We need a residual-current breaker with overload protection for single-phase home and small-shop circuits: one phase plus neutral, both opened, 230 V 50 Hz, 40 A, curve C (instant trip between 200 and 400 A), 6 kA, 300 mA leakage including pulsating DC, to IEC 61009. Plan on 300,000 a year at a factory cost of about 13 euros. It has to protect against leakage even when the neutral is broken upstream, and trip when someone holds it on. The electrician should see from the front whether leakage or overcurrent opened it, and whether the contacts are really open. The householder tests it with one finger.

It goes on a TH35 rail and takes two modules, 35 to 36 mm in all. The cover window is 46 mm high, with the shoulders 44 mm in front of the rail to DIN 43880. The cabinet door closes 85 mm in front of the rail, and we have 100 mm of height for it on the rail. Terminals take 1 to 25 mm² and 2 Nm, and also our comb busbar: pins 4 x 1.5 x 11.5 mm at 17.8 mm pitch. Swapping one should take a screwdriver and nothing else. It must be finger-safe (IP20), stand a 4 kV impulse, leave at least 3 mm between open contacts in both poles, give off no more than 10 W at 40 A, and last 10,000 switchings.

We're a normal low-voltage switchgear maker. We have moulding, press, machining, welding and assembly departments, and the usual suppliers for castings, springs, headed and turned parts, sintered parts, magnetics, circuit boards and sealed components.

---

**What the ratings demand**

Continuous duty is 40 A in a closed box with at most 10 W of heat, so the copper should carry about 6 A/mm². The short circuit is 6 kA. I allow 0.5 bar of gas on the sides, which is an assumption to be measured. On about 4,100 mm² of side wall that makes 205 N, and since it is uneven I give any one fastener 70 N. At a terminal, 2 Nm on an M5 screw gives about 2/(0.2 x 0.005) = 2,000 N.

**Two poles, two modules**

1. *One pole per module.* Putting both poles in one module and the leakage unit in the other leaves about 6.8 mm per pole after the walls. A trip coil of 2.8 mm wire takes 5.6 mm for its two sides alone, leaving 1.2 mm for a plunger. The comb also wants a terminal every 17.8 mm. So each pole gets a full module, with a 1.4 mm wall between them. Solenoid, bimetal and arc chute sit on the line side; ring, relay and board on the neutral side.

2. *A frame open on both sides, with two shells.* A deep tub with a lid would bury one pole under the other and hide the solder joints. The seams run through the middle of each pole, so the moulds split the terminal mouths and screw holes without slides. All are PA6 V0. Six tubular brass rivets close the box. At 70 N on 1.6 mm² of tube the stress is 44 MPa.

**Leakage energy without a supply**

3. *An electromagnetic release.* An amplifier fed from the mains would allow a smaller core, but it is dead when the neutral breaks. Both primaries therefore pass through a nanocrystalline ring with 800 turns, which drives a bought polarised relay (3,000 ohm, 0.6 V). The relay needs 0.2 mA, so 0.16 A of leakage with no losses; I estimate 0.21 A with them. The winding's 10 H is tuned to 50 Hz by 1 µF.

4. *The relay only releases a cocked hammer.* Acting directly at 17.5 mm from the shaft, its 1.8 N gives 31.5 Nmm, against about 30 needed at the trip lever. That is no margin. A sprung hammer gives an estimated 55 Nmm, and the relay only lifts the pawl that holds it. The fired hammer then presses the relay's pin home.

**Showing what tripped it**

5. *Two handles.* The right one cocks the hammer and falls on leakage. Its tab lies in the left handle's way, so the left cannot go on alone and is carried off when the right falls. On overcurrent the left falls alone. A flag on the contact carrier shows green when the contacts are open.

**Contacts that open with the handle held**

6. *An over-centre link with a collapsing latch.* At on, the link's line passes 1.3 mm beyond the handle pivot, so the springs hold it on. The link pushes on a 1.2 mm latch, 1.1 mm off the latch's pivot. When the trip lever lets go, the latch folds whatever the handle does.

7. *Contacts.* The open gap is 4.9 mm on line and 4.1 mm on neutral, whose fixed contact stands 0.8 mm nearer its arm so that neutral makes first. The contact spring starts at 8.5 N and acts at 6.5 mm against 16 mm, giving 3.5 N at first touch and 6 to 7 N at full wipe. The arms are silvered copper; the fixed tips are silver-tin oxide.

**Overload, short circuit and arc**

8. *Bimetal.* The line current heats it directly. I estimate 1.35 mm of bend at 45 A and 2.2 mm at 58 A, and set the trip at 1.8 mm. A screw, reached through a small hole in the closed housing, bends the bracket's pierced knee and so moves the bimetal's tip about 1 mm a turn.

9. *Solenoid.* It has 3.5 turns of 2.8 mm wire (6.2 mm², 6.5 A/mm²). The plunger moves 3.5 mm against a spring that starts at 1.6 N. Its striker hits the trip lever, whose paddle then knocks the line contact open.

10. *Arc chute.* Eleven 0.8 mm steel plates make 12 gaps. At roughly 25 V each that is 300 V, close to the mains peak of 325 V. Gas leaves underneath. The live runner lies just in front of the rail, so a lip on the left shell covers the seam behind it.

**Terminals and rail**

11. *Rising cages.* The mouth is 7.2 mm square and the cage rises 7 mm, so it closes on 1 mm² too. The cage's roof is folded double, giving 4 mm of thread, five turns.

12. *Two acetal clips with moulded spring arms.* A separate steel spring would add a part and an operation to each, and at 13 euros a breaker I avoid both. The clips park when pulled 3 mm.

**Test circuit**

13. The button bends a bronze spring onto a pin, connecting 470 ohm round the ring: 230/470 = 0.49 A. The opening carrier lifts the spring's other leg, so the resistor is live only until the trip. If the trip fails and the button is held, it takes 230 x 0.49 = 113 W, so before release it must be made a flameproof fusible resistor, which the drawing does not yet have. Its size has to be found by test with the relay blocked, since it must also outlast the short load of every good test.

**Making 300,000 a year**

- Housing, cap, handles, levers, carriers, clips: injection moulding, with cored lumps and draft on deep features. Carriers and levers are glass-filled.
- Plates, arms, cages, yoke, latch, arc plates: stamping, one thickness per piece.
- Screws, latch pin, pole core, plunger, striker: cold heading, so no undercuts.
- Rivets: cut from tube and flared in place.
- Fixed tips: pressed and sintered.
- Springs, links, coil and primaries: formed from wire. Ring: wound from ribbon, then with its secondary. Chute cheeks: blanked from fibre.
- Bought: release relay, steel pivot pins, calibration screw and nut.

**Order of assembly**

1. Weld bracket, bimetal, runner, line braid and arm on the bench, and the neutral inlet with its braid and arm.
2. Weld the neutral primary to its plate, thread the cased ring on, then weld on the line primary, outlet plate, coil and fixed contacts. Add the rest of the solenoid.
3. Slide this path astride the frame and close its way with the terminal divider.
4. Fit test pins, board, test spring and relay; solder the leads while the frame is open.
5. Fit the line mechanism, pull link, calibration nut and chute; then neutral carrier and inlet, shaft, hammer and relay lever.
6. Fit handles, link, pawl and their springs; hook in the cap with its button.
7. Add clips and shells, rivet, calibrate, test.

**Check against the brief**

- Width 35 to 36 mm: met, 35.6.
- TH35 rail: met, a 35.4 mm foot with a 1.2 mm slot for a rail of 35 ± 0.3 mm, 1 mm thick.
- Window 46 mm, shoulders at 44 mm: met, nose 45 and shoulders 44.
- Door at 85 mm: met, 74.2 at mid-swing (57.3 + 16.6 + 0.3).
- Height 100 mm: met, 89.6 with clips pulled (41 + 45.6 + 3).
- Contact gap 3 mm: met, 4.1 at the worse pole.
- Wire range and comb: met on size for rigid wire, 6.6 mm thick at 25 mm² in a 7.2 mm mouth, and for the comb, whose 11.5 mm pins have 12.2 mm of depth (41 - 28.8). Fine-stranded 25 mm² spreads wider and must be tried; if it won't go in, the mouth must grow. 2 Nm: not met as drawn; 2,000 N midway on the cage's floor, 9 mm between its sides and 8 x 2 mm in section, gives about 420 MPa (2,000 x 9/8 / 5.33) even with its ends held fast, and DC01 yields at 280 MPa or less. The cage needs a stronger steel that still folds, then a test.
- IP20: not met as drawn; the terminal mouths, 7.2 mm square, keep out all but the tip of a 12 mm test finger, but the live plates begin 2.2 mm inside, where it can touch them, and a raised cage shows its live floor 3.9 mm inside. Before release plates and cages must both lie deeper than that tip can reach; the depth has to be worked out and tried with the finger, and may cost some grip on the wire and the comb's pins.
- Broken neutral, trip with handle held, cause and contact state shown: to be tested; the layout provides for all four.
- Leakage at 300 mA including pulsating DC, curve C, 6 kA, 4 kV: to be tested. I expect the magnetic trip from about 330 A.
- One-finger test: to be tested; about 6 N expected.
- Heat 10 W: to be tested; 7 W estimated.
- 10,000 switchings: to be tested.
- Screwdriver-only swap: met for wired units. Both clips must be pulled; 3 mm takes their tips from 15.2 to 18.2 mm, past the rail's edge at 17.5. A comb must first be loosened on the neighbours too and drawn out of its terminals; whether that is acceptable is a question to you, still open.
- 13 euros: not costed; parts and assembly time have to be priced before release. Riveting, sprung clips in one piece, and one clamp design used four times serve it.

Weak spots still open: play and flexing may cut the line contact's 3.1 mm wipe to about 1.2 mm, so contact wear over the 10,000 switchings has to be measured against that; the latch folds only up to a friction of about 0.6, so worn and sooted ones must be tried, and the 1.1 mm offset enlarged if they stick; lifting the pawl takes about 1 N of the relay's 1.8 N, which needs measuring on aged units; and calibration may use nearly two turns of the screw, a bend the knee has yet to prove it can take.

design.py (build123d, millimetres) builds the pieces and their assembly, and ends with product, the parts list, where each made piece names the folder of its shop programs. Its other words: bodies: what moves as one, the first standing still; joins: how the copies of a body hold; joints: a tree, each at 0 in the pose drawn; after: joints that move first; holds_by: the pair that keeps a setting, or hand, or load; stops: copies that meet at the end of a range; loops: pins that close a linkage; couples: gears, screws, belts and cables; followers: pushed along until they touch; springs: their two ends; order: each copy with the way it comes from, and how far; show: about six seconds of the product at work; stands: false if it is held, hung or bolted down; mounted: what a wall, door or bench holds; along: threaded on before the wire is fixed; in_place: wound, tied or threaded where it sits; limbs: a latch, tab or flap that bends as part of its piece; yearly: how many are made in a year; spec: the ratings, loads, sizes and flows of such a product; turn: leaves its place by turning; tools: tool points with their payload; harnesses: wires and cables with their ends, holds and runs, cut to length. Part 1 of 2:

FILE: design.py
"""Two-module 1P+N RCBO, C40, 300 mA type A, with an electromagnetic leakage trip. Drawn switched off."""
from functools import cache
from math import acos, atan2, cos, degrees, dist, radians, sin, sqrt

from build123d import *


# Pieces are drawn in side view: X is the height h above the rail's middle, Y the depth d before the rail,
# Z the way across, from the middle wall to the right. Boxes are (h0, d0, h1, d1); layers are (from, to) off the middle.
LINE, NEUTRAL = -1, 1
DRAFT, PLAY, CUT = 0.6, 0.1, Mode.SUBTRACT

# Housing
HALF_W, POLE, END, SHOULDER, NOSE, BACK, CHIN = 17.8, 8.9, 41, 44, 22.5, -5.5, 61.5
WALL, MID, CAP_WALL, CAP_SKIN = 1.4, 0.7, 1.2, 0.6
FLOOR, INSIDE = HALF_W - WALL, END - WALL
RAIL, RAIL_SLOT, HOOK = 17.7, 1.2, 15.6  # foot for the IEC 60715 TH35 rail
RIVETS = [(33.6, 5.5), (-33.6, 5.5), (14.1, 3.4), (25.9, 40.9), (-27.4, 39.4), (-18.8, 58.5)]
SPIGOTS, SLEEVED = RIVETS[:2], RIVETS[3:5]  # sleeves carry the seam away from the live screws
RIVET_D, RIVET_WALL, RIVET_HEAD, RIVET_SEAT = 2, 0.3, 3.5, 16
WINDOW, BUTTON_H, BUTTON, BUTTON_SEAT, BUTTON_TRAVEL = (9.2, -10.1), 16.7, (2.9, 4.6), 59.8, 1.6
BUTTON_STOP, BUTTON_STEM = BUTTON_SEAT - 0.9 - BUTTON_TRAVEL, (11.3, 13.3)
VENTS = {NEUTRAL: [(h - 0.4, -6, h + 0.4, -3) for h in (25.1, 26.9)],
         LINE: [(-42, d, -39, d + 1.4) for d in (1, 3.3, 5.6)]}  # arc vents underneath
CLIP_END, CLIP_TIP, CLIP_V, CLIP_WING, CLIP_TRAVEL = -45.6, -15.2, -25.9, -19.5, 3  # pulled right out, a clip parks beyond its ramps

# Handles
PIVOT, OFF, SWING, HUMP_R, DRUM_R, HUB_D, STEM = (-8.5, 57.3), 133, 85, 7.4, 6.4, 4.4, 1.8
SLOTS = {LINE: (4.6, 13.4), NEUTRAL: (1.8, 9)}
GRIP = [(8.2, -STEM), (12.3, -3, 6), (16.6, -2, 2.1), (16.6, 2, 2.1), (12.3, 3, 6), (8.2, STEM)]
GRIP_X, GRIP_BLEND, GRIP_RIBS, RIB_PITCH, CROWN = (0.3, 17.8), 0.6, (1.7, 16), 0.95, 63

# Terminals for 1 to 25 mm2 and a pin comb
SCREW_H, SCREW_D, SCREW_PITCH, SCREW_L, HEAD_D, HEAD_H, RECESS, SCREW_SLOT = 33.1, 5, 0.8, 15, 6.6, 3.7, 2.4, 1
PLATE_D, PLATE_T, PLATE_W, PLATE_R, PLATE_END, TAB_H = 21, 1.5, 8.2, 1.8, 38.8, 26.2
MOUTH, SHUTTER_T, SHUTTER_W = 7.2, 0.7, 4.2
CAGE_T, CAGE_W, CAGE_L, CAGE_R, CAGE_TRAVEL = 2, 13, 8, 1, 7  # the thickest strip that folds; doubled, it gives 0.8 d of thread
SERRATION, SERRATIONS = (0.6, 4.8, 0.2), [SCREW_H + 3 * k for k in (-1, 0, 1)]

# Switch mechanism; the carrier's pieces are drawn about the shaft and turned by OPEN
# The handle turns the carrier 29 degrees: 4.9 mm gap, then 3.1 mm wipe, of which play and flexing leave 1.2; contacts press with 5 to 7 N
SHAFT, SHAFT_L, PIN_D, BORE, SLEEVE_D, BOSS_D, CARRIER_HUB = (8, 46.5), 34, 2, 2.1, 4, 5.8, 7.6
OPEN, WIPE, TRIP, NEUTRAL_LEAD = 20, 16, 23, 0.8  # neutral makes first and breaks last
RESET, COLLAPSE = 9, 70  # at off the link draws the latch past its catch, so that it resets in spite of play
CRANK_R, CRANK_OFF, LINK_D, LINK_R, LINK_X = 5, 61.5, 1.4, 1.8, 15.6  # at on the link's 34 N pass 1.3 mm over centre
LATCH_PIVOT, LATCH_EYE = (5.5, 8.3), (2, 7.1)  # the thrust passes 1.1 mm from the pivot: the freed latch folds up to a friction of 0.6
LATCH_X, LATCH_T, LATCH_PIN, LATCH_SINK, CATCH_R, CATCH_AT, BITE = 12.6, 1.2, 1.5, 9.5, 9.4, 94, 5
WEB_X, LEVER_X, FLAG_R, FLAG_EDGE = (5.2, 6.8), (11.6, 14), (13.3, 14.5), 77
ARM_T, ARM_SEAT, ARM_STOP, ARM_NOSE, CONTACT, TIP = 1.6, (6.5, -0.5), 3.5, (-1.5, -16), (4.6, 30.5), (1, 4, 4)
STUD_R, STUD_AT, LEVER_SEAT, LEVER_SPRING_X, OPENER = 10, 142.5, (10.1, 0.3), 13.5, (8.6, 52.4, 3)
PADDLE = (-4.8, -10, -3.4, -6)  # the striker unlatches through it, then drives it on against the arm: the contact is knocked 1.2 mm open
FIXED_T, FIXED_R, FIXED_X = 1.2, 1.5, (1.5, 12.5)
# Coil springs: wire, outside, active coils, free length, fitted length
SPRINGS = {"contact": (0.55, 3.6, 6, 8.6, 7), "opening": (0.4, 3.6, 8, 13.8, 10.4), "lever": (0.2, 2, 9, 7.9, 6.7),
           "hammer": (0.5, 5, 8, 18.4, 11), "button": (0.35, 3, 6, 8.5, 6.5),  # the button starts at 3.2 N and makes contact at 5.7 N
           "plunger": (0.28, 2.8, 9, 11.3, 7.5)}  # it holds the plunger at 200 A; the stroke frees the latch from about 330 A, curve C

# Overcurrent releases and arc chute
WIRE_D, WIRE_R, COIL_D, COIL_H, COIL_R, COIL_PITCH, COIL_TURNS = 2.8, 3, 38.1, -13.7, 4.9, 3, 3.5
YOKE_T, YOKE_W, YOKE_H, YOKE_D = 1, 9.6, (-16.4, -0.5), (33.5, 45.6)
TUBE_D, TUBE_BORE, TUBE_L, CORE_L, AIR_GAP, PLUNGER_L, STRIKER_D, STRIKER_L, STRIKER_IN = 6.8, 5.2, 19, 4.5, 3.5, 10, 1.5, 10, 0.6
# The bimetal bends 1.35 mm at 45 A and 2.2 mm at 58 A. It trips at 1.8 mm; play only delays that, and a turn of the screw brings it 1 mm sooner
BIMETAL_H, BIMETAL_T, BIMETAL_W, BIMETAL_D, BIMETAL_ROOT, SET_SCREW_D, NUT_H = 21.6, 0.8, 7, (0, 35.5), 5, 1.6, 25.9
ANCHOR_H, KNEE_D, KNEE_WINDOW = 27, 11.5, 3.8  # the bracket's leg is fast in a groove; behind that its pierced knee gives to the screw
PULL_WIRE, PULL_HOOK, PULL_X = 1, (9, 34.3), 15.8  # hooked behind bimetal and trip lever, it only pulls
ARC_T, ARC_W, ARC_H, ARC_TAB, ARC_FIRST, ARC_PITCH, ARC_COUNT = 0.8, 10, (-13, 2), (-8, -4), 4.4, 1.9, 11
CHEEK_T, CHEEK, RUNNER_R = 0.8, [(-12, 3.4), (3.4, 3.4, 1.6), (10.6, 23.6), (10.6, 25.2), (-12, 25.2)], 1.5  # the cheeks run on as the arc's side plates
LINER = 1.05  # a lip of the left shell lines the seam under the runner: 9 mm of creepage to the rail

# Leakage transformer and relay
# 800 turns on 6.7 mm2 make 10 H, which the board tunes to the mains; 0.21 A of leakage gives the 3000 ohm relay its 0.6 V
RING, RING_OD, RING_ID, RING_X, CASE_T, WINDING, LEADS_AT = (-14.4, 26.2), 17.5, 9.5, (4.2, 11.6), 0.75, 0.4, -60
LID_T = 0.8
WINDING_X = (RING_X[0] + LID_T, RING_X[1] - 0.6)
RELAY, RELAY_X, RELAY_PIN_H, RELAY_PIN_OUT, RELAY_STROKE = (-21, 36.1, -4, 46.3), (5.7, 16.2), -9.5, 1.3, 2
BOARD, BOARD_X, BOARD_T, BOARD_HOLE, BOARD_PEGS = (-26, 2, 2, 15.5), 3, 1, 2.2, [(-23.5, 12.5), (-0.5, 9.5)]

# Leakage mechanism
# The leakage handle's pawl cocks the sprung hammer and passes 1.2 mm over centre. With 1 N the relay lifts the pawl;
# the hammer's 55 Nmm throw the trip lever, which asks 30, and then press the relay's pin home, while the freed handle falls
PAWL_CRANK, PAWL_PIN, PAWL_EYE, PAWL_L, PAWL_X = (4.3, 68), 1.8, 3.4, 12.4, (13, 14.4)
TOOTH_D, TOOTH_R, HEEL, PAWL_PEG = 1.4, 9.5, (7.2, -4.7), (10, -0.7)
TRACK = [(-12, 6.4), (-6.8, 5.9, 4.9), (-5.15, 3.4)]  # on the relay lever: it carries the pawl's heel so that the tooth keeps its bite
THROW, HAMMER_X, HAMMER_SEAT, NOTCH_R, FINGER_R, FINGER_AT = 22, (11.1, 12.9), (1.3, -7.3), (8.6, 9.9), (8.4, 11.6), (109, 127)

# Test switch
# One bronze hairpin is both contacts. The button presses its first leg over a 3 mm gap onto a pin;
# its last leg lies on the other pin only at on, and the opening carrier lifts it 2.7 mm off
TEST_POST, TEST_PINS, TEST_PIN_D, TEST_PIN_L, TEST_BOSS_X = (10.3, 53), [(19.3, 50.3), (17.2, 43.3)], 1.5, 4.5, 2
# Torsion springs: wire, coil radius, pitch, degrees wound, first leg, last leg
HANDLE_SPRING, HANDLE_SPRING_AT, HANDLE_SPRING_X = (0.5, 2.75, 0.54, 2025, 4, 10.5), 260, -4.3
LEAKAGE_SPRING, LEAKAGE_SPRING_AT, LEAKAGE_SPRING_X = (0.3, 2.55, 0.33, 1619, 3.3, 14.8), 101, 14.65  # it returns the handle and holds the pawl down
TEST_SPRING, TEST_SPRING_AT, TEST_SPRING_X = (0.5, 2, 0.55, 878, 10.2, 12.2), 86, 2.4


def polar(r, angle, about=(0, 0)):
    return about[0] + r * cos(radians(angle)), about[1] + r * sin(radians(angle))


def on_carrier(point):
    return polar(point[1], OPEN + 90, polar(point[0], OPEN, SHAFT))


def heading_to_circle(start, length, centre, radius):
    """Heading of a link from start whose far end lies on a circle."""
    span = dist(start, centre)
    return degrees(atan2(centre[1] - start[1], centre[0] - start[0]) + acos((length ** 2 + span ** 2 - radius ** 2) / (2 * length * span)))


def leg(spring, start, centre, last, along, aside=0):
    """A point along the first or last leg of a torsion spring, or aside of it."""
    angle = start + spring[3] * last
    return polar(along, angle + (90 if last else -90), polar(spring[1] + aside, angle, centre))


# Centre lines of the bent strips and wires
PLATE_MID, PLATE_FACE, BRACKET_H = PLATE_D + PLATE_T / 2, PLATE_D + PLATE_T, BIMETAL_H + BIMETAL_T + PLATE_T / 2
LATCH_POSE = Pos(on_carrier(LATCH_PIVOT)) * Rot(0, 0, OPEN - RESET) * Pos(LATCH_PIVOT).inverse()
CRANK, EYE = polar(CRANK_R, CRANK_OFF, PIVOT), tuple((LATCH_POSE * Pos(LATCH_EYE)).position)[:2]
PAWL_AT, HAMMER_BASE = polar(*PAWL_CRANK, PIVOT), (SHAFT[0] + HAMMER_SEAT[0] - SPRINGS["hammer"][4], SHAFT[1] + HAMMER_SEAT[1])
LINE_LEG, NEUTRAL_LEG, RETURN_H, BOW_X, TAIL_X = (COIL_H - WIRE_D, 28.4), (-12.3, PLATE_FACE + WIRE_D / 2), WIRE_D / 2 - TAB_H, 10.6, -11
FIXED_H, FIXED_D = CONTACT[0] - TIP[0] - FIXED_T / 2, PLATE_FACE + WIRE_D + FIXED_T / 2
CAGE_SIDE, CAGE_FLOOR, CAGE_ROOF = (CAGE_W - CAGE_T) / 2, PLATE_D - MOUTH - CAGE_T / 2, PLATE_FACE + 0.3 + CAGE_T / 2
CAGE_LAP, PLUNGER_H = CAGE_ROOF + CAGE_T + 0.02, YOKE_H[1] - CORE_L - AIR_GAP
CAGE_PATH = [(CAGE_SIDE - CAGE_T / 2 - CAGE_R, CAGE_ROOF), (-CAGE_SIDE, CAGE_ROOF), (-CAGE_SIDE, CAGE_FLOOR), (CAGE_SIDE, CAGE_FLOOR), (CAGE_SIDE, CAGE_LAP), (-CAGE_SIDE, CAGE_LAP)]
PLATE_PATH = [(-PLATE_END, PLATE_MID), (-TAB_H - PLATE_T / 2, PLATE_MID), (-TAB_H - PLATE_T / 2, 31.5)]
BRACKET_PATH = [(PLATE_END, PLATE_MID), (ANCHOR_H, PLATE_MID), (ANCHOR_H, KNEE_D), (BRACKET_H, BIMETAL_ROOT), (BRACKET_H, BIMETAL_D[0])]
KNEE_PATH = [(ANCHOR_H, KNEE_D + 2.5), (ANCHOR_H, KNEE_D), ((ANCHOR_H + BRACKET_H) / 2, (KNEE_D + BIMETAL_ROOT) / 2)]
FIXED_PATHS = {side: [(h, FIXED_D), (FIXED_H, FIXED_D), (FIXED_H, 33.3)] for side, h in ((LINE, -11), (NEUTRAL, -2.2))}
RUNNER_D, RUNNER_H = WALL + LINER + ARC_T / 2, BIMETAL_H - ARC_T / 2
RUNNER_PATH = [(ARC_TAB[0], RUNNER_D), (4.6, RUNNER_D), (13.9, 29), (RUNNER_H, BIMETAL_ROOT), (RUNNER_H, BIMETAL_D[0] + 2.3)]  # its end clears the liner in calibration
YOKE_PATH = [(YOKE_H[0] + YOKE_T / 2, YOKE_D[0]), (YOKE_H[0] + YOKE_T / 2, YOKE_D[1] - YOKE_T / 2),
             (YOKE_H[1] - YOKE_T / 2, YOKE_D[1] - YOKE_T / 2), (YOKE_H[1] - YOKE_T / 2, YOKE_D[0])]
LINK_PATH = [(*CRANK, -9.5), (*CRANK, -LINK_X), (-3, 57.6, -LINK_X), (*EYE, -LINK_X), (*EYE, -11.8)]
PULL_FOOT = (BIMETAL_H + BIMETAL_T + PULL_WIRE / 2, PULL_HOOK[1])
PULL_PATH = [(*PULL_FOOT, -MID - PLAY), (*PULL_FOOT, -PULL_X), (*PULL_HOOK, -PULL_X), (*PULL_HOOK, -LEVER_X[0])]
NEUTRAL_PATH = [(FIXED_H - FIXED_T / 2 + NEUTRAL_LEAD, 31, 2.6), (-2.2, 31, 2.6), (*NEUTRAL_LEG, 2.6), (*NEUTRAL_LEG, 16)]
COIL_LEADS = [[(COIL_H, LINE_LEG[1], 1.9), (COIL_H, LINE_LEG[1], -COIL_R), (COIL_H, COIL_D, -COIL_R)],
              [(COIL_H + COIL_PITCH * COIL_TURNS, COIL_D, COIL_R), (COIL_H + COIL_PITCH * COIL_TURNS, 31, COIL_R), (FIXED_H - FIXED_T / 2, 31, COIL_R)]]

# Half sections (r, z) of the headed pieces
CORE_SECTION = [(0.85, 0.8), (3.9, 0.8), (3.9, 0), (TUBE_BORE / 2 + 0.02, 0), (TUBE_BORE / 2 + 0.02, -3), (2.5, -3.3), (2.5, -CORE_L), (1.5, -CORE_L), (1.5, -0.5), (0.85, -0.5)]
PLUNGER_SECTION = [(0, -PLUNGER_L), (2.15, -PLUNGER_L), (2.35, 0.3 - PLUNGER_L), (2.35, 0), (1.45, 0), (1.45, -STRIKER_IN), (0, -STRIKER_IN)]
STRIKER_SECTION = [(0, -STRIKER_IN), (1.4, -STRIKER_IN), (1.4, 0), (STRIKER_D / 2, 0), (STRIKER_D / 2, STRIKER_L - 0.3), (0.55, STRIKER_L), (0, STRIKER_L)]
LATCH_PIN_SECTION = [(0, -0.6), (1.4, -0.6), (1.4, 0), (LATCH_PIN / 2, 0), (LATCH_PIN / 2, 4.4), (1.05, 4.4), (1.05, 4.8), (0, 4.8)]
SCREW_SECTION = [(0, 0), (1.9, 0), (SCREW_D / 2, 0.6), (SCREW_D / 2, SCREW_L - 1.5), (2.25, SCREW_L - 1.2), (2.25, SCREW_L), (HEAD_D / 2, SCREW_L),
                 (HEAD_D / 2, SCREW_L + HEAD_H - 0.15), (HEAD_D / 2 - 0.15, SCREW_L + HEAD_H), (0, SCREW_L + HEAD_H)]

# What holds the works: walls from the middle wall to the shell, fingers of the shells (box, reach),
# and ledges on both that take a piece between them (box, layer)
WALLS = {LINE: [(-15, 45.7, -4, 46.9), (-0.4, 42.2, 1.6, 43.2), (0.4, 40.4, 1.6, 43),  # yoke, pole core
                (NUT_H - 1, SET_SCREW_D - 3.8, NUT_H + 3.2, SET_SCREW_D + 3.8)],  # calibration nut
         NEUTRAL: [(-20, 35.05, -10, 36), (-18, 46.4, -15, 47.3), (4.6, 1, 5.8, 25)]}  # relay; arc wall before ring and board
FINGERS = {LINE: [((-20.9, 35, -19.5, 41.5), 5), ((-18.5, 32.1, -15.4, YOKE_D[0]), 4),  # solenoid
                  ((-10, 26.5, 0.9, 27.9), 3), ((0.2, 27.5, 2.3, 29.3), 3),  # fixed contact
                  ((-18.7, 9, -17.3, 25.6), 1), ((-18, 24, -13.3, 25.3), 1)],  # gas baffle
           NEUTRAL: [((-17, 16, -12, 17.4), 4), ((-2, 26.5, 1.7, 27.9), 3), ((1, 27.5, 3.1, 29.3), 3), ((-2, 23.9, 2, 25.3), 8),  # ring, fixed contact
                     *[((h, d, h + 3, d + 1.4), BOARD_X + BOARD_T + PLAY) for h, d in ((-23, 8.3), (-1.5, 13.2))],  # board
                     ((4.6, 24, 5.8, 26), POLE), ((4.6, 25, 5.8, 26.9), 1), ((3.6, 26, 5.8, 35), FIXED_X[1] + PLAY),  # the arc wall's end
                     ((BUTTON_H - 0.7, 52, BUTTON_H + 0.7, BUTTON_STOP), BUTTON_STEM[1] + 0.15)]}  # guide for the button's stem
CHUTE_X, CAGE_X = (POLE - ARC_W / 2 - CHEEK_T, POLE + ARC_W / 2 + CHEEK_T), (POLE - CAGE_W / 2 - PLAY, POLE + CAGE_W / 2 + PLAY)
LEDGES = {LINE: [((-13, 44.6, -6, 46), (POLE - YOKE_W / 2, POLE + YOKE_W / 2)), ((-8, 25.4, -3, 27), FIXED_X),
                 *[((13, PULL_HOOK[1] + d - 0.6, 26.5, PULL_HOOK[1] + d + 0.6), (3.8, 14.5)) for d in (-1.2, 1.2)],  # pull link's groove
                 ((23.6, 12.3, ANCHOR_H - 0.72, 19), (POLE - 2.2, POLE + 2.2)), ((20, 12.3, 25, 14.7), (POLE - 4, POLE + 4)),  # the bracket's groove
                 *[((h, 1, h + 1.2, 21.8), CHUTE_X) for h in (-10.5, 1)], ((-13.3, 5, -12.1, 21.8), (POLE - ARC_W / 2, POLE + ARC_W / 2))],
          NEUTRAL: [((-15, 17, -13.8, 19), RING_X), ((-15, 33.5, -13.8, 35.5), RING_X), ((3.3, 27, 5, 32), FIXED_X),
                    *[((h, 35.5, h + 1.2, 45), RELAY_X) for h in (-18.5, -7.5)]]}
# The welded current path slides up astride the middle wall, then forward; the divider closes its way
SLIDE_IN, DIVIDER_SEAM = 3.2, -27.3
DIVIDER = [(-42, 6.3), (-38.2, 6.3), (-38.2, 9.8), (DIVIDER_SEAM, 9.8), (DIVIDER_SEAM, 23.5), (-14.9, 23.5), (-14.9, 30),
           (-25, 30), (-25, 42.5), (DIVIDER_SEAM, 42.5), (DIVIDER_SEAM, 45), (-42, 45)]


def figure(*corners):
    """A polygon; a third number rounds that corner."""
    with BuildSketch() as sketch:
        Polygon(*[c[:2] for c in corners], align=None)
        for c in corners:
            if c[2:]:
                fillet(sketch.vertices().sort_by_distance((*c[:2], 0))[0], c[2])
    return sketch.sketch


def box(h0, d0, h1, d1, *radius):
    return figure((h0, d0, *radius), (h1, d0, *radius), (h1, d1, *radius), (h0, d1, *radius))


def discs(diameter, *centres):
    with BuildSketch() as sketch:
        with Locations(*centres or [(0, 0)]):
            Circle(diameter / 2)
    return sketch.sketch


def cross(length, width):
    return box(-length / 2, -width / 2, length / 2, width / 2) + box(-width / 2, -length / 2, width / 2, length / 2)


def sector(radii, start, end):
    wedge = discs(2 * radii[1]) & figure((0, 0), polar(20, start), polar(20, end))
    return wedge - discs(2 * radii[0]) if radii[0] else wedge


def both_ends(sketch):
    with BuildSketch() as pair:
        add(sketch)
        mirror(about=Plane.YZ)
    return pair.sketch


def pad(sketch, z0, z1, mode=Mode.ADD, plane=Plane.XY):
    """Extrudes a moulded feature from z0 to z1; a deep one narrows by the draft."""
    base, bodies = Plane((0, 0, z0), z_dir=(0, 0, z1 - z0)), []
    for face in sketch.faces():
        body = Solid.extrude(face.moved(Pos(0, 0, z0)), (0, 0, z1 - z0))
        flanks = [f for f in body.faces() if abs(f.normal_at().Z) < 0.5]
        bodies.append(plane.location * (body.draft(flanks, base, DRAFT) if abs(z1 - z0) > 3.01 else body))
    add(bodies, mode=mode)


def lead_in(diameter, size, z, way, *centres):
    """Chamfers the mouths of holes that open along way."""
    cone = turned([(0, 0), (0, -size - PLAY), (diameter / 2 - PLAY, -size - PLAY), (diameter / 2 + size, 0)])
    add([Plane((*centre, z), z_dir=(0, 0, way)) * cone for centre in centres], mode=CUT)


def plate(sketch, thickness):
    with BuildPart() as part:
        extrude(sketch, thickness, dir=(0, 0, 1))
    return part.part


def turned(section):
    with BuildPart() as part:
        with BuildSketch(Plane.XZ):
            add(figure(*section))
        revolve(axis=Axis.Z)
    return part.part


def strip(path, thickness, radius, width):
    with BuildPart() as part:
        line = bent(path, radius + thickness / 2)
        with BuildSketch(Plane(line @ 0, x_dir=(0, 0, 1), z_dir=line % 0)):
            Rectangle(width, thickness)
        sweep(path=line)
    return part.part


def bent(path, radius):
    with BuildLine() as line:
        FilletPolyline(*path, radius=radius)
    return line.wire()


def wire(path, diameter):
    with BuildPart() as part:
        with BuildSketch(Plane(path @ 0, z_dir=path % 0)):
            Circle(diameter / 2)
        sweep(path=path)
    return part.part


# ---------------------------------------------------------------- housing
def brow(inset):
    """The nose above the handles, with its bowed face."""
    top, edge = (NOSE - 0.25 - inset, 60.7 - inset), (0.8 + inset / 3, 63.3 - inset)
    with BuildSketch() as sketch:
        with BuildLine():
            ThreePointArc(top, (11.5, 62.5 - inset), edge)
            Polyline(edge, polar(6, 215, edge), (PIVOT[0], 40), (NOSE - inset, 40), top)
        make_face()
        fillet(sketch.vertices().sort_by_distance((*top, 0))[0], 1.6 - inset)
    return sketch.sketch


def case_outline():
    return figure((-END, BACK, 0.6), (-21, BACK, 2), (-RAIL, -2.8, 2), (-RAIL, 0), (RAIL, 0), (RAIL, -RAIL_SLOT), (HOOK, -1.5), (HOOK, -4, 0.5),
                  (26.6, BACK), (31.5, BACK), (END, -4.2, 0.6), (END, SHOULDER, 0.6), (NOSE - CAP_WALL - 0.3, SHOULDER), (0, 59), (-8, CHIN),
                  (-NOSE, CHIN, 1), (-NOSE, SHOULDER), (-END, SHOULDER, 0.6))


def chamber(side):
    """The room of one pole, less its walls. Its lip under the handles stops them at off."""
    lip = PIVOT[0] + ((CHIN - PIVOT[1]) * cos(radians(OFF)) - STEM) / sin(radians(OFF))
    room = figure((-INSIDE, 0.4), (-RAIL - WALL, 0.4), (-RAIL - WALL, WALL), (RAIL + WALL, WALL), (RAIL + WALL, -3.1), (26.7, BACK + WALL),
                  (31.4, BACK + WALL), (INSIDE, -3), (INSIDE, SHOULDER - WALL), (NOSE + PLAY, SHOULDER - WALL), (NOSE + PLAY, 70), (lip, 70), (lip, CHIN),
                  (lip - 0.9, CHIN - 1.2), (WALL - NOSE, CHIN - 1.2), (WALL - NOSE, SHOULDER - WALL), (-INSIDE, SHOULDER - WALL))
    terminal = box(27.8, 9.9, END, SHOULDER) - box(28.8, CAGE_FLOOR - CAGE_T / 2, 37.4, 41.4) - box(37, 26, INSIDE, 29.5) - box(37, 30.7, INSIDE, 36)
    terminal -= box(30.85, 10.95, 37.4, 12)  # for the shutter
    return room - both_ends(terminal) - discs(4.4, *RIVETS) - discs(5.8, *SPIGOTS) - box(-22, 57.2, -18.8, 61) - both_ends(box(26, 40, 28, 43)) - [box(*wall) for wall in WALLS[side]]


def hollow(side, floor):
    """Cuts half a pole's room, and the openings that its seam splits, from the seam to a floor."""
    seam, way = side * POLE, side if floor > POLE else -side
    pad(chamber(side), seam, side * floor, CUT)
    inlet = box(27, PLATE_D - PLAY, 29.5, 24.2)
    if side == LINE:  # the wall fits the bracket's bend
        inlet = figure((27, 17.4), (28.3, 20.45), (29.5, PLATE_D), (29.5, PLATE_FACE + PLAY), (27, PLATE_FACE + PLAY))
    notches = [(both_ends(box(37, PLATE_D - PLAY, PLATE_END + PLAY, PLATE_FACE + PLAY)) + box(-29.5, PLATE_D - PLAY, -27, 24.2) + inlet, PLATE_W / 2 + PLAY),
               (both_ends(box(36.2, 9, 37.4, 11.5)), 4.2), (both_ends(box(37, PLATE_D - MOUTH, 42, PLATE_D + PLAY)), MOUTH / 2), *[(box(*vent), 2.9) for vent in VENTS[side]],
               (both_ends(box(END - 0.6, 31.8, 42, 35.3)), 6.8),
               (box(-42, -6, -17, -1), 1.9), (box(-32.6, -6, -17, -1), 5.2), (box(-42, -3.4, -30, -1), 4.4),  # rail clip's channel
               (box(CLIP_WING - CLIP_TRAVEL - 0.07, -3.4, -17, -1), 6.4), (box(-INSIDE, -3.4, -23.6, -1), 7.4)]
    if side == LINE:
        notches.append((box(NUT_H - PLAY, SET_SCREW_D - 2.6, NUT_H + 2.1, SET_SCREW_D + 2.6), 3))
    for sketch, depth in notches:
        pad(sketch, seam, seam + way * depth, CUT)
    ramps = figure((-3.2, -5.1), (0, -6.5), (2.5, -5.1), (2.5, 5.1), (0, 6.5), (-3.2, 5.1))  # for the clip's spring arms
    extrude(Pos(CLIP_V, -3, seam) * (Plane.XZ * ramps), 3, mode=CUT)
    screw_way = turned([(0, 35), (3.55, 35), (3.55, 41.3), (2.8, 41.3), (2.8, 42.3), (3.35, 42.3),  # a step takes the head's thrust
                        (3.35, SHOULDER - 0.3), (3.65, SHOULDER), (0, SHOULDER)])
    for end in (1, -1):
        add(Pos(end * SCREW_H, 0, seam) * Rot(-90, 0, 0) * screw_way, mode=CUT)
        extrude(Plane((end * END, PLATE_D - MOUTH / 2, seam), z_dir=(-end, 0, 0)) * box(-5, -5, 5, 5), 1.7, taper=45, mode=CUT)  # wire funnel
    if side == LINE:  # way for the calibration screw and its key
        extrude(Plane.YZ.offset(24) * discs(2.7, (SET_SCREW_D, seam)), 7, mode=CUT)
        extrude(Plane.YZ.offset(30) * discs(1.8, (SET_SCREW_D, seam)), 12, mode=CUT)


def ledges(side):
    guides = both_ends(box(28.5, 10.5, 30.8, 34) + box(35.4, 10.5, 37.7, 25.9))  # they take the screwdriver's torque from the cages
    return [(box(*place), layer) for place, layer in LEDGES[side]] + [(guides, CAGE_X)]


def shell_blank(side):
    """A shell's outside."""
    face = side * HALF_W
    with BuildPart() as part:
        cheek = discs(2 * HUMP_R, PIVOT) & box(-20, 50, 0, CROWN)
        pad(case_outline() + brow(CAP_SKIN) + cheek - discs(1.2, (PIVOT[0], CROWN)), side * POLE, face)
        pad(discs(4.1, *RIVETS), face, side * RIVET_SEAT, CUT)
        pad(both_ends(box(39, 37, 42, 41.2)), face, face - side * 4.4, CUT)  # corner notches
        pad(both_ends(box(12, 11.6, 34.4, 25.7)) + box(-36, 8.2, 36, 9.4), face, face - side * 0.2, CUT)  # label fields
        if side == LINE:
            pad(box(11.4, -1, 15.2, 0.6), face, -15, CUT)
        for end in (1, -1):
            extrude(Plane((end * END, 19.6, face), x_dir=(1, 0, 0), z_dir=(0, 0, -side)) * box(-4.6, -10.2, 4.6, 10.2), 0.6, taper=50, mode=CUT)
            ramp = figure((32, face), (32, face - side * 0.7), (36.5, face))  # catch for a terminal cover
            extrude(Plane.YZ.offset(end * 28.5) * ramp, 13, dir=(end, 0, 0), mode=CUT)
    return part.part


def shell(side):
    floor, face = side * FLOOR, side * HALF_W
    with BuildPart() as part:
        add(shell_blank(side))
        screen = discs(4.2, *SLEEVED) + box(-28.8, 12, -27.8, 39) - box(-30, PLATE_D - PLAY, -27, 24.2)
        pad(screen, side * POLE, side * CAGE_X[0])
        hollow(side, FLOOR)
        for place, reach in FINGERS[side]:
            pad(box(*place), floor, side * reach)
        for sketch, (_, outer) in ledges(side):
            pad(sketch, floor, side * (outer + PLAY))
        pad(discs(5.6, *RIVETS), floor, side * (RIVET_SEAT - 1))
        pad(discs(4.1, *RIVETS), face, side * RIVET_SEAT, CUT)
        pad(discs(RIVET_D + 0.45, *RIVETS), side * CAGE_X[0], face, CUT)
        pad(discs(4.1, *SPIGOTS), side * POLE, side * (POLE + 1.8), CUT)
        pad(discs(HUB_D + 0.2, PIVOT), floor, face, CUT)
        lead_in(4.1, 0.25, face, side, *RIVETS)
        top, boss = (-LEVER_X[1] - 0.2, BOSS_D) if side == LINE else (PAWL_X[1] + PLAY, SLEEVE_D)
        pad(discs(boss, SHAFT), floor, top)
        pad(discs(BORE, SHAFT), top, side * (SHAFT_L / 2 + PLAY), CUT)
        lead_in(BORE, 0.3, top, -side, SHAFT)
    return part.part


LAP_X = 11.2
BACK_POCKET = Pos(13.3, 0, -14.4) * Box(3.8, 3.2, 2.4)


def back_lap(play=0):
    """Along the back the frame reaches further to the left."""
    return box(-17, -6, 19.3, WALL + play) + box(19, -6, 36.3, -3 + play)


def make_left_shell():
    hook, arc = RAIL + WALL, Edge.make_three_point_arc(*[polar(10.9, a, SHAFT) for a in (-11, 2, 15)])
    liner = box(-16.5, 1, hook + LINER, WALL + LINER) + box(hook - 0.4, -2.6, hook + LINER, WALL)
    with BuildPart() as part:
        add(shell(LINE))
        for width, depth, taper in ((3.2, WALL, 0), (3.7, 0.3, 45)):  # accessories reach the trip lever here
            with BuildSketch(Plane.XY.offset(-HALF_W)):
                SlotArc(arc, width)
            extrude(amount=depth, taper=taper, mode=CUT)
        pad(back_lap(PLAY), -POLE, -LAP_X, CUT)
        pad(liner + box(hook - 0.4, -3.6, hook + LINER, 0) - discs(4.2, *RIVETS), -FLOOR, -LAP_X)
        pad(liner - box(-17, -6, hook, WALL) - box(11.6, 0, 16.6, 3), -FLOOR, -4)
        add(BACK_POCKET, mode=CUT)
    return part.part


def make_right_shell():
    return shell(NEUTRAL)


def spring_seat(diameter):
    """A pocket for the end of a coil spring that leaves along +Y."""
    half = diameter / 2 + 0.2
    return box(-half - 1, -1.2, half + 1, 1.2) - box(-half, 0, half, 2)


@cache
def middle():
    outline = case_outline() + brow(CAP_WALL + PLAY)
    outline -= figure((-14.5, 62), (-15.9, 59.9), (-15.9, 59), (-13, 59), (-11, 61), (-4.5, 61), (-2.8, 59), (1, 62))
    rest = leg(HANDLE_SPRING, HANDLE_SPRING_AT, PIVOT, True, 9.2, 1.38)
    spring_post = discs(2.6, rest) + box(-22, rest[1], rest[0], 57.3)
    with BuildPart() as part:
        for side in (LINE, NEUTRAL):
            pad(outline, 0, side * POLE)
        pad(outline & back_lap(), 0, -LAP_X)
        pad(chamber(LINE), -POLE, -LAP_X, CUT)
        for side in (LINE, NEUTRAL):
            hollow(side, MID)
            for sketch, (inner, _) in ledges(side):
                pad(sketch, side * MID, side * (inner - PLAY))
            face = CONTACT[0] - TIP[0] + PLAY + NEUTRAL_LEAD * (side == NEUTRAL)
            pad(box(face, 27, face + 1.2, 32), side * MID, side * 2.9)  # fixed contact's stop
            pad(discs(4.7, *SLEEVED) + box(-29.2, CAGE_FLOOR - CAGE_T / 2, -27, 39), side * POLE, side * (CAGE_X[0] - PLAY), CUT)
            pad(discs(3.9, *SPIGOTS), side * POLE, side * (POLE + 1.5))
            pad(discs(RIVET_D + 0.4, *RIVETS), side * (POLE + 1.5), 0, CUT)
        pad(Pos(OPENER[0] + SPRINGS["opening"][4], OPENER[1]) * Rot(0, 0, 90) * spring_seat(SPRINGS["opening"][1]) & outline, -MID, -4.9)
        pad(box(OPENER[0] - 2.6, 52.5, OPENER[0] - 1.2, 57), -MID, -4.9)  # stops the carrier as it flies open
        pad(spring_post, -MID, -POLE)
        base = Pos(HAMMER_BASE) * box(RELAY[2] + PLAY - HAMMER_BASE[0], -3.8, 1.5, 3.8)
        beam = figure((15.2, BUTTON_STOP), (15.2, 56.4), (17, 54.9), (20.4, 54.9), (20.4, BUTTON_STOP))  # seats the button's spring and stops the button
        posts = [(base - Pos(HAMMER_BASE) * box(0.12, -2.6, 2, 2.6), FLOOR - 0.2), (Pos(HAMMER_BASE) * box(-0.5, -0.7, 1.5, 0.7), HAMMER_X[0]),
                 (beam, BUTTON_STEM[0] - 0.15), (discs(3.1, TEST_POST), WEB_X[0] - 0.2), ((discs(4.4, TEST_POST) + discs(3.4, *TEST_PINS)) & outline, TEST_BOSS_X),
                 (box(6, 35, 20, 36.2), 6.4),  # shields the test leads from the neutral's arc
                 (discs(3.6, *BOARD_PEGS), BOARD_X), (discs(2, *BOARD_PEGS), BOARD_X + 2)]
        for sketch, top in posts:
            pad(sketch, MID, top)
        pad(discs(TEST_PIN_D - 0.02, *TEST_PINS), TEST_BOSS_X, 0, CUT)
        with BuildSketch():
            add(discs(BORE, PIVOT) + discs(6, SHAFT) + box(RETURN_H - 1.6, LINE_LEG[1] - 1.6, -14.85, LINE_LEG[1] + 1.65))
            add(Pos(SHAFT) * sector((FINGER_R[0] - 0.3, FINGER_R[1] + 0.3), FINGER_AT[0] - 2, FINGER_AT[1] + THROW))  # for the hammer's finger
        extrude(amount=MID, both=True, mode=CUT)
    return part.part


def part_of_middle(away):
    with BuildPart() as part:
        add(middle())
        for side in (LINE, NEUTRAL):
            pad(away, side * HALF_W, 0, CUT)
    return part.part


def divider_zone(grow):
    with BuildSketch() as sketch:
        add(figure(*DIVIDER))
        offset(amount=grow, kind=Kind.INTERSECTION)
    return sketch.sketch


def make_middle_frame():
    return part_of_middle(divider_zone(0.22))


def make_terminal_divider():
    return part_of_middle(box(-41.5, -10, 50, 70) - divider_zone(-0.22))


def front(h, x, d):
    """A sketch plane that faces the user, with X upward."""
    return Plane((h, d, x), x_dir=(1, 0, 0), z_dir=(0, 1, 0))


def make_front_cap():
    face = brow(0) + discs(2 * HUMP_R, PIVOT)
    kept = box(-20, 59.2, 30, 70) + box(10, SHOULDER, 30, 70)
    wall = face - brow(CAP_WALL) - discs(2 * (HUMP_R - CAP_WALL), PIVOT)
    slot_top = polar(STEM, OFF - SWING - 90, polar(sqrt(HUMP_R ** 2 - STEM ** 2), OFF - SWING, PIVOT))[0]
    with BuildPart() as part:
        extrude(wall & kept, FLOOR - PLAY, both=True)
        extrude((brow(0) - brow(CAP_SKIN) - discs(2 * HUMP_R, PIVOT)) & kept, HALF_W, both=True)
        ear = (wall & box(10, 41.4, 30, SHOULDER)) + box(22, 41.4, 23.4, SHOULDER - WALL - PLAY)  # caught under the shoulders
        for side in (LINE, NEUTRAL):
            inner, outer = SLOTS[side]
            pad(face & box(-20, CROWN, -3, 70), side * (FLOOR - PLAY), side * (HALF_W - 0.4))
            extrude(Pos(0, 0, side * 12) * ear, 2.5, both=True)
            extrude(Pos(0, 0, side * (inner + outer) / 2) * (box(-20, 50, slot_top, 70) + discs(2 * DRUM_R + 0.4, PIVOT)), (outer - inner) / 2, both=True, mode=CUT)
            pad(discs(1.2, (PIVOT[0], CROWN)), side * HALF_W, side * (FLOOR - PLAY), CUT)  # for a lock-off clip
        for d, grow in ((61, 1.6), (63.3, 1.2)):  # the button's collar
            with BuildSketch(front(BUTTON_H, POLE, d)):
                Ellipse(BUTTON[0] + grow, BUTTON[1] + grow)
        loft()
        with BuildSketch(front(BUTTON_H, POLE, BUTTON_SEAT)):
            Ellipse(BUTTON[0] + 0.9, BUTTON[1] + 0.9)
        extrude(amount=1.5)
        with BuildSketch(front(BUTTON_H, POLE, BUTTON_SEAT)):
            Ellipse(BUTTON[0] + 0.15, BUTTON[1] + 0.15)
        extrude(amount=4, mode=CUT)
        with BuildSketch(front(*WINDOW, 60)):
            SlotOverall(5, 2, rotation=90)
        extrude(amount=4, mode=CUT)
    return part.part


def make_test_button():
    rib, foot = (-2.8, -1.9), leg(TEST_SPRING, TEST_SPRING_AT, TEST_POST, False, 3.5, TEST_SPRING[0] / 2)[1] - BUTTON_SEAT
    with BuildPart() as part:
        for z, less in ((0, 0), (5.5, 0.08)):
            with BuildSketch(Plane.XY.offset(z)):
                Ellipse(BUTTON[0] - less, BUTTON[1] - less)
        loft()
        fillet(part.edges().sort_by(Axis.Z)[-1], 0.5)
        with BuildSketch():  # shoulder, spring bore, guide stem and the rib for the test spring
            Ellipse(BUTTON[0] + 0.6, BUTTON[1] + 0.7)
        extrude(amount=-0.9)
        pad(box(rib[0], 0, 0, POLE - 1.2), 0, -0.9)
        pad(box(rib[0], POLE - WEB_X[0] + 0.4, rib[1], POLE - 1.2), -0.9, foot)
        pad(box(-1.5, POLE - BUTTON_STEM[1], 1.5, POLE - BUTTON_STEM[0]), -0.9, -5.5)
        pad(discs(SPRINGS["button"][1] + 0.4), -0.9, BUTTON_STOP + SPRINGS["button"][4] - BUTTON_SEAT, CUT)
    return part.part


def make_rail_clip():
    """Drawn from the rail's lip toward the back."""
    head = figure((CLIP_TIP, 0), (CLIP_TIP, 4.7), (-20.7, 4.7, 0.8), (-22.9, 2.4, 1.5), (-26.7, 2.4), (-26.9, 1.4), (-END, 1.4), (-END, 0))
    bump = [(CLIP_V - 2.6, 5.35), (CLIP_V - 0.4, 6.75, 0.5), (CLIP_V + 1.1, 5.6), (CLIP_V + 1.1, 4.6), (CLIP_V - 2.6, 4.1)]  # preloaded by 0.3 mm
    arm = figure((-39.5, 0), (-39.5, 3.7), (-38.5, 4.1), (-37, 4.1), *bump, (-37, 2.5), (-37.6, 2.5, 0.5), (-37.6, 0))
    ring = figure((-39, 0), (-39, 3.7), (-END, 3.7), (-END, 5.7), (-45, 5.7, 1.8), (-45, 0)) - box(-42.2, -1, -END, 2.4) - discs(3, (-41.8, 0))
    with BuildPart() as part:
        pad(head + arm + ring + box(CLIP_WING, 0, -16.3, 6.2), 0, 2)
        pad(figure(*bump), 2, 3.2)
        pad(head + box(CLIP_END, 0, -43.6, 1.1), 0, 2)
        pad(head + box(CLIP_END, 0, -43.6, 1.1), 2, 3.8)
        mirror(about=Plane.XZ)
        with BuildSketch(Plane.XZ):  # lead-in for the rail
            Polygon((CLIP_TIP, 0.8), (CLIP_TIP, 3.8), (CLIP_TIP - 2.8, 3.8), align=None)
        extrude(amount=7, both=True, mode=CUT)
    return part.part


def make_rivet():
    r, top = RIVET_D / 2, RIVET_SEAT + RIVET_WALL
    half = [(r, RIVET_SEAT), (RIVET_HEAD / 2, RIVET_SEAT), (RIVET_HEAD / 2, top), (r - RIVET_WALL, top, 0.4)]
    return turned(half + [(c[0], -c[1], *c[2:]) for c in reversed(half)])


# ---------------------------------------------------------------- handles
def handle(side):
    """Drum, stem and ribbed grip, pointing along X."""
    inner, outer = SLOTS[side][0] + 0.15, SLOTS[side][1] - 0.15
    middle, grip = side * (inner + outer) / 2, figure(*GRIP)
    rim = Wire(grip.edges().sort_by(Axis.X)[1:])
    ribs = discs(0.6, *[rim @ (0.5 + k * RIB_PITCH / rim.length) for k in range(-6, 7)])
    drum = discs(2 * DRUM_R) - figure(polar(7, -35), polar(5.6, -35), polar(DRUM_R, -19), polar(7, -19)) + box(0, -STEM, 9, STEM)
    with BuildPart() as part:
        for sketch, layer in ((drum, (inner, outer)), (grip, GRIP_X), (ribs, GRIP_RIBS)):
            for x in layer:
                pad(sketch, middle, side * x)
        fillet([e for e in part.edges() if round(side * e.center().Z, 2) in GRIP_X and e.center().X > GRIP[0][0] + 1], GRIP_BLEND)
        pad(discs(HUB_D), side * inner, side * (MID + 0.2))
        pad(discs(HUB_D), side * outer, side * HALF_W)
        pad(discs(BORE + 0.25), side * (MID + 0.2), side * 12.2, CUT)
        pad(box(-0.9, -0.9, 0.9, 0.9), side * HALF_W, side * 14.8, CUT)  # accessory socket
        pad(discs(1.6, (13.9, 0)) + Pos(10.5, 0) * cross(2.6, 1.1), side * GRIP_X[1], side * 8, CUT)
        pad(discs(1.6, (13.9, 0)), side * GRIP_X[0], side * 6.8, CUT)
        with Locations(Plane((13.9, 0, side * GRIP_X[1]), z_dir=(0, 0, side))):
            Cone(0.7, 1.9, 1.2, mode=CUT)
    return part.part


def make_main_handle():
    crank, (inner, outer) = polar(CRANK_R, CRANK_OFF - OFF), SLOTS[LINE]
    with BuildPart() as part:
        add(handle(LINE))
        pad(discs(10) - discs(HUB_D + 0.2) - figure((0, 0), polar(12, -95), polar(12, -20)), -outer, -inner - 1.6, CUT)
        pad(discs(LINK_D + 0.18, crank), -outer, -9.2, CUT)
        pad(box(8, -4, 11.5, -0.2), -GRIP_X[0], -2.9, CUT)  # the other handle's tab lies here
        pad(discs(1.4, leg(HANDLE_SPRING, HANDLE_SPRING_AT - OFF, (0, 0), False, 3, 0.95)), -inner - 0.2, -inner + 1.3)  # peg for the spring
    return part.part


def make_leakage_handle():
    (inner, outer), (r, angle) = SLOTS[NEUTRAL], PAWL_CRANK
    crank, shoulder = Rot(0, 0, angle - OFF), HAMMER_X[0] + 0.2
    with BuildPart() as part:
        add(handle(NEUTRAL))
        pad(discs(9.6) - discs(HUB_D + 0.2), inner, outer - 1.4, CUT)
        pad(figure(*GRIP) & box(8.2, -3, 11.2, -0.25), GRIP_X[0] + GRIP_BLEND, -2.1)
        pad(crank * (discs(PAWL_EYE, (r, 0)) + box(1.6, -1.2, r, 1.2)), outer - 0.15, shoulder)  # crank for the pawl
        pad(crank * discs(PAWL_PIN, (r, 0)), shoulder, PAWL_X[1] + 1)
    return part.part


def torsion_spring(size, radius, pitch, wound, first, last):
    rise = pitch * wound / 360
    with BuildLine() as line:
        Line((radius, -first), (radius, 0))
        coil = Helix(pitch, rise, radius)
        Line(coil @ 1, (*polar(last, wound + 90, polar(radius, wound)), rise))
    return wire(line.wire(), size)


def make_handle_spring():
    return torsion_spring(*HANDLE_SPRING)


def make_leakage_spring():
    return torsion_spring(*LEAKAGE_SPRING)


def make_test_spring():
    return torsion_spring(*TEST_SPRING)


def make_coil_spring(name):
    size, outside, _, _, length = SPRINGS[name]
    return plate(discs(outside) - discs(outside - 2 * size), length)


def pin_section(diameter, length):
    r = diameter / 2
    return [(0, 0), (r - 0.2, 0), (r, 0.3), (r, length - 0.3), (r - 0.2, length), (0, length)]


def make_pin(diameter, length):
    return turned(pin_section(diameter, length))


# ---------------------------------------------------------------- switch mechanism
def carrier(side, web):
    """Web, hub and the contact spring's pocket, whose side stops the arm."""
    a, b = ARM_SEAT[0], ARM_SEAT[1] + SPRINGS["contact"][4]
    with BuildPart() as part:
        pad(web + discs(CARRIER_HUB), side * WEB_X[0], side * WEB_X[1])
        pad(discs(CARRIER_HUB), side * WEB_X[0], side * (MID + 0.2))
        pad(discs(BOSS_D), side * WEB_X[1], side * (POLE - ARM_T / 2 - PLAY))
        pad(discs(SLEEVE_D), side * WEB_X[1], side * (LEVER_X[1] if side == LINE else POLE + ARM_T / 2 + PLAY))
        pad(figure((ARM_STOP, b - 2.5), (a + 3, b - 2.5), (a + 3, b + 1.2, 1.2), (ARM_STOP, b + 1.2)) - box(a - 2, 0, a + 2, b), side * WEB_X[1], side * 10.9)
    return part.part


def spigot(diameter=5.6, flats=4):
    return discs(diameter) & box(-4, -flats / 2, 4, flats / 2)


def make_line_carrier():
    web = discs(2 * FLAG_R[1]) & figure((0, -3), (11.9, 2), (11.9, 7.5), polar(16, 46), polar(16, 54), polar(16, FLAG_EDGE), (1, 10), (0, 3))
    seat = (LEVER_SEAT[0], LEVER_SEAT[1] + SPRINGS["lever"][4])
    opener = Rot(0, 0, -OPEN) * Pos(OPENER[0] - SHAFT[0], OPENER[1] - SHAFT[1]) * Rot(0, 0, -90) * spring_seat(SPRINGS["opening"][1])
    with BuildPart() as part:
        add(carrier(LINE, web))
        pad(sector(FLAG_R, 54, FLAG_EDGE) + (discs(4, LATCH_PIVOT) & box(0, 7, 9, 12)), -WEB_X[1], PLAY - LATCH_X)  # green flag and latch post
        pad(Pos(seat) * figure((-1.8, -1.2), (1.8, -1.2), (1.8, 1, 1), (-1.8, 1)), -WEB_X[1], -LEVER_SPRING_X - 0.9)  # the lever spring's pocket
        pad(Pos(seat) * box(-1.05, -2, 1.05, 0), -LEVER_SPRING_X - 0.9, -LEVER_SPRING_X + 1.1, CUT)
        pad(sector((11.7, 14), 71, 76.5), -WEB_X[1], -LEVER_X[1])  # stop for the latch drawn back
        pad(opener, -WEB_X[0], -1.1)
        pad(spigot(), -MID - 0.2, 4.5)
        chamfer(part.edges().group_by(Axis.Z)[-1], 0.3)
        pad(discs(BORE), -LEVER_X[1], -LEVER_X[0], CUT)  # it bears on the shaft right under the latch
        pad(discs(BORE + 0.36), 4.5, -LEVER_X[0], CUT)
        pad(discs(LATCH_PIN + PLAY, LATCH_PIVOT), PLAY - LATCH_X, -LATCH_SINK, CUT)
        pad(discs(2.4, LATCH_PIVOT), -1, -LATCH_SINK, CUT)
    return part.part

def make_neutral_carrier():
    lifter = Rot(0, 0, -OPEN) * Pos(SHAFT).inverse() * Pos(leg(TEST_SPRING, TEST_SPRING_AT, TEST_POST, True, 6, 1.05))
    with BuildPart() as part:
        add(carrier(NEUTRAL, figure((0, -2.2), (7.2, -2.2, 0.8), (9.6, 3.5), (9.6, 7.8, 1.2), (2.5, 7.8), (-2, 2))))
        pad(spigot(5.75, 3.93), MID + 0.2, 4.7, CUT)  # tight on both flats
        pad(discs(BORE + 0.1), 4.7, 10, CUT)
        pad(lifter * discs(1.6), WEB_X[0], TEST_SPRING_X + 0.5)  # opens the test circuit
    return part.part


def make_trip_lever():
    stud = discs(2.4, polar(STUD_R, STUD_AT))
    catch = figure((-1.6, 0), polar(CATCH_R, CATCH_AT), polar(CATCH_R, 101), polar(11.3, 100.5), polar(13.6, 97), polar(13.6, 104), (-4.2, 10), polar(STUD_R, STUD_AT), (PADDLE[0], 0))
    tail = figure((0, 0), (PADDLE[0], 0), PADDLE[:2], (PADDLE[2], PADDLE[1]), (0, -8.6), (3.7, -8.6), (3.7, -13.2), (5.5, -13.2), (5.9, -6.5, 1), (2, -2))
    socket, flag = polar(10.9, -7), sector(FLAG_R, FLAG_EDGE, 104)
    with BuildPart() as part:
        pad(discs(BOSS_D) + catch + tail + flag + stud + box(0, -2.9, 12.4, LEVER_SEAT[1], 0.8) - discs(1.4, socket), -LEVER_X[0], -LEVER_X[1])
        pad(discs(BOSS_D), -LEVER_X[0], -POLE - ARM_T / 2 - PLAY)
        pad(flag + box(*PADDLE), -LEVER_X[0], -7.2)  # red flag, and the paddle for the striker
        pad(stud, -LEVER_X[0], -8.6)  # for the hammer
        pad(Pos(LEVER_SEAT) * box(-0.5, -0.2, 0.5, 1.5), -LEVER_X[1], 0.5 - LEVER_SPRING_X)  # peg in its spring
        pad(discs(SLEEVE_D + 0.2), -9, -LEVER_X[1], CUT)
    return part.part


def latch_outline():
    nose = figure(polar(CATCH_R + PLAY, CATCH_AT + BITE), polar(CATCH_R + PLAY, 90), (0.2, 7), (5.4, 6.4), (5.4, 10.35), polar(11, 95.5))
    heel = Pos(LATCH_PIVOT) * Rot(0, 0, 52) * box(0, -1.6, 3.9, 0, 0.5)  # stops the freed latch on the carrier
    return nose + heel + discs(4.2, LATCH_PIVOT) + discs(4, LATCH_EYE) - discs(LATCH_PIN + PLAY, LATCH_PIVOT) - discs(LINK_D + PLAY, LATCH_EYE)


def make_latch():
    return plate(latch_outline(), LATCH_T)


def make_latch_pin():
    return turned(LATCH_PIN_SECTION)


def make_link():
    return wire(bent(LINK_PATH, LINK_R), LINK_D)


def arm_outline():
    (a, b), nose = ARM_SEAT, ARM_NOSE
    arm = figure((-2.2, 0), (-2.2, nose[1]), (0.9, nose[1]), (2.8, -11), (2.8, -4.6), (5, -2.8), (a + 2, -2.8, 0.8), (a + 2, b), (a + 1, b),
                 (a + 0.9, b + 1.6, 0.6), (a - 0.9, b + 1.6, 0.6), (a - 1, b), (ARM_STOP, b), (ARM_STOP, 7.5, 0.8), (0.8, 7.5, 0.8), (0, 0))
    return arm + discs(7.8) + discs(5, nose) - discs(SLEEVE_D + PLAY)


def make_contact_arm():
    return plate(arm_outline(), ARM_T)


def make_contact_tip():
    return plate(box(-TIP[1] / 2, -TIP[2] / 2, TIP[1] / 2, TIP[2] / 2, 0.5), TIP[0])


def make_fixed_contact(side):
    """The line pole's runs on over the chute as its upper arc runner."""
    return strip(FIXED_PATHS[side], FIXED_T, FIXED_R, FIXED_X[1] - FIXED_X[0])


# ---------------------------------------------------------------- terminals
def make_cage():
    with BuildPart() as part:
        add(strip(CAGE_PATH, CAGE_T, CAGE_R, CAGE_L))
        extrude(front(0, 0, PLATE_FACE) * discs(SCREW_D), 3 * CAGE_T, mode=CUT)
    return part.part


def make_terminal_shutter():
    """Clipped round the cage; its blade closes the mouth behind the rising cage."""
    w, back, top, t = CAGE_W / 2 - 0.02, CAGE_FLOOR - CAGE_T / 2, CAGE_LAP + CAGE_T / 2, SHUTTER_T
    with BuildPart() as part:
        pad(box(-w - t, back - t, w + t, top + t) - box(-w, back, w, top) - box(-3.9, PLATE_D, 3.9, top + 1), SHUTTER_W / 2, -0.9)
        pad(box(-w - t, back - t, w + t, back), -0.9, -SHUTTER_W / 2)
        pad(box(-3.9, back - t, 3.9, back), SHUTTER_W / 2, CAGE_L / 2)
        pad(box(-3.9, back + CAGE_T - CAGE_TRAVEL, 3.9, back), CAGE_L / 2 - t, CAGE_L / 2)
    return part.part


def screw_recess():
    return cross(4.2, 1.1) + figure((1.6, 0), (0, 1.6), (-1.6, 0), (0, -1.6))


def make_terminal_screw():
    top = Plane.XY.offset(SCREW_L + HEAD_H)
    with BuildPart() as part:
        add(turned(SCREW_SECTION))
        extrude(top * screw_recess(), -RECESS, mode=CUT)
        extrude(top * box(-4, -SCREW_SLOT / 2, 4, SCREW_SLOT / 2), -SCREW_SLOT, mode=CUT)
    return part.part


def serrated(body, face, end):
    """Coined grooves grip the wire."""
    with BuildPart() as part:
        add(body)
        with BuildSketch(face), Locations([(end * h, 0) for h in SERRATIONS]):
            Rectangle(*SERRATION[:2])
        extrude(amount=SERRATION[2], both=True, mode=CUT)
    return part.part


def make_terminal_plate():
    return serrated(strip(PLATE_PATH, PLATE_T, PLATE_R, PLATE_W), front(0, 0, PLATE_D), -1)


def make_bimetal_bracket():
    with BuildPart() as part:
        add(serrated(strip(BRACKET_PATH, PLATE_T, PLATE_R, PLATE_W), front(0, 0, PLATE_D), 1))
        add(strip(KNEE_PATH, PLATE_T + 1, PLATE_R - 0.5, KNEE_WINDOW), mode=CUT)
    return part.part
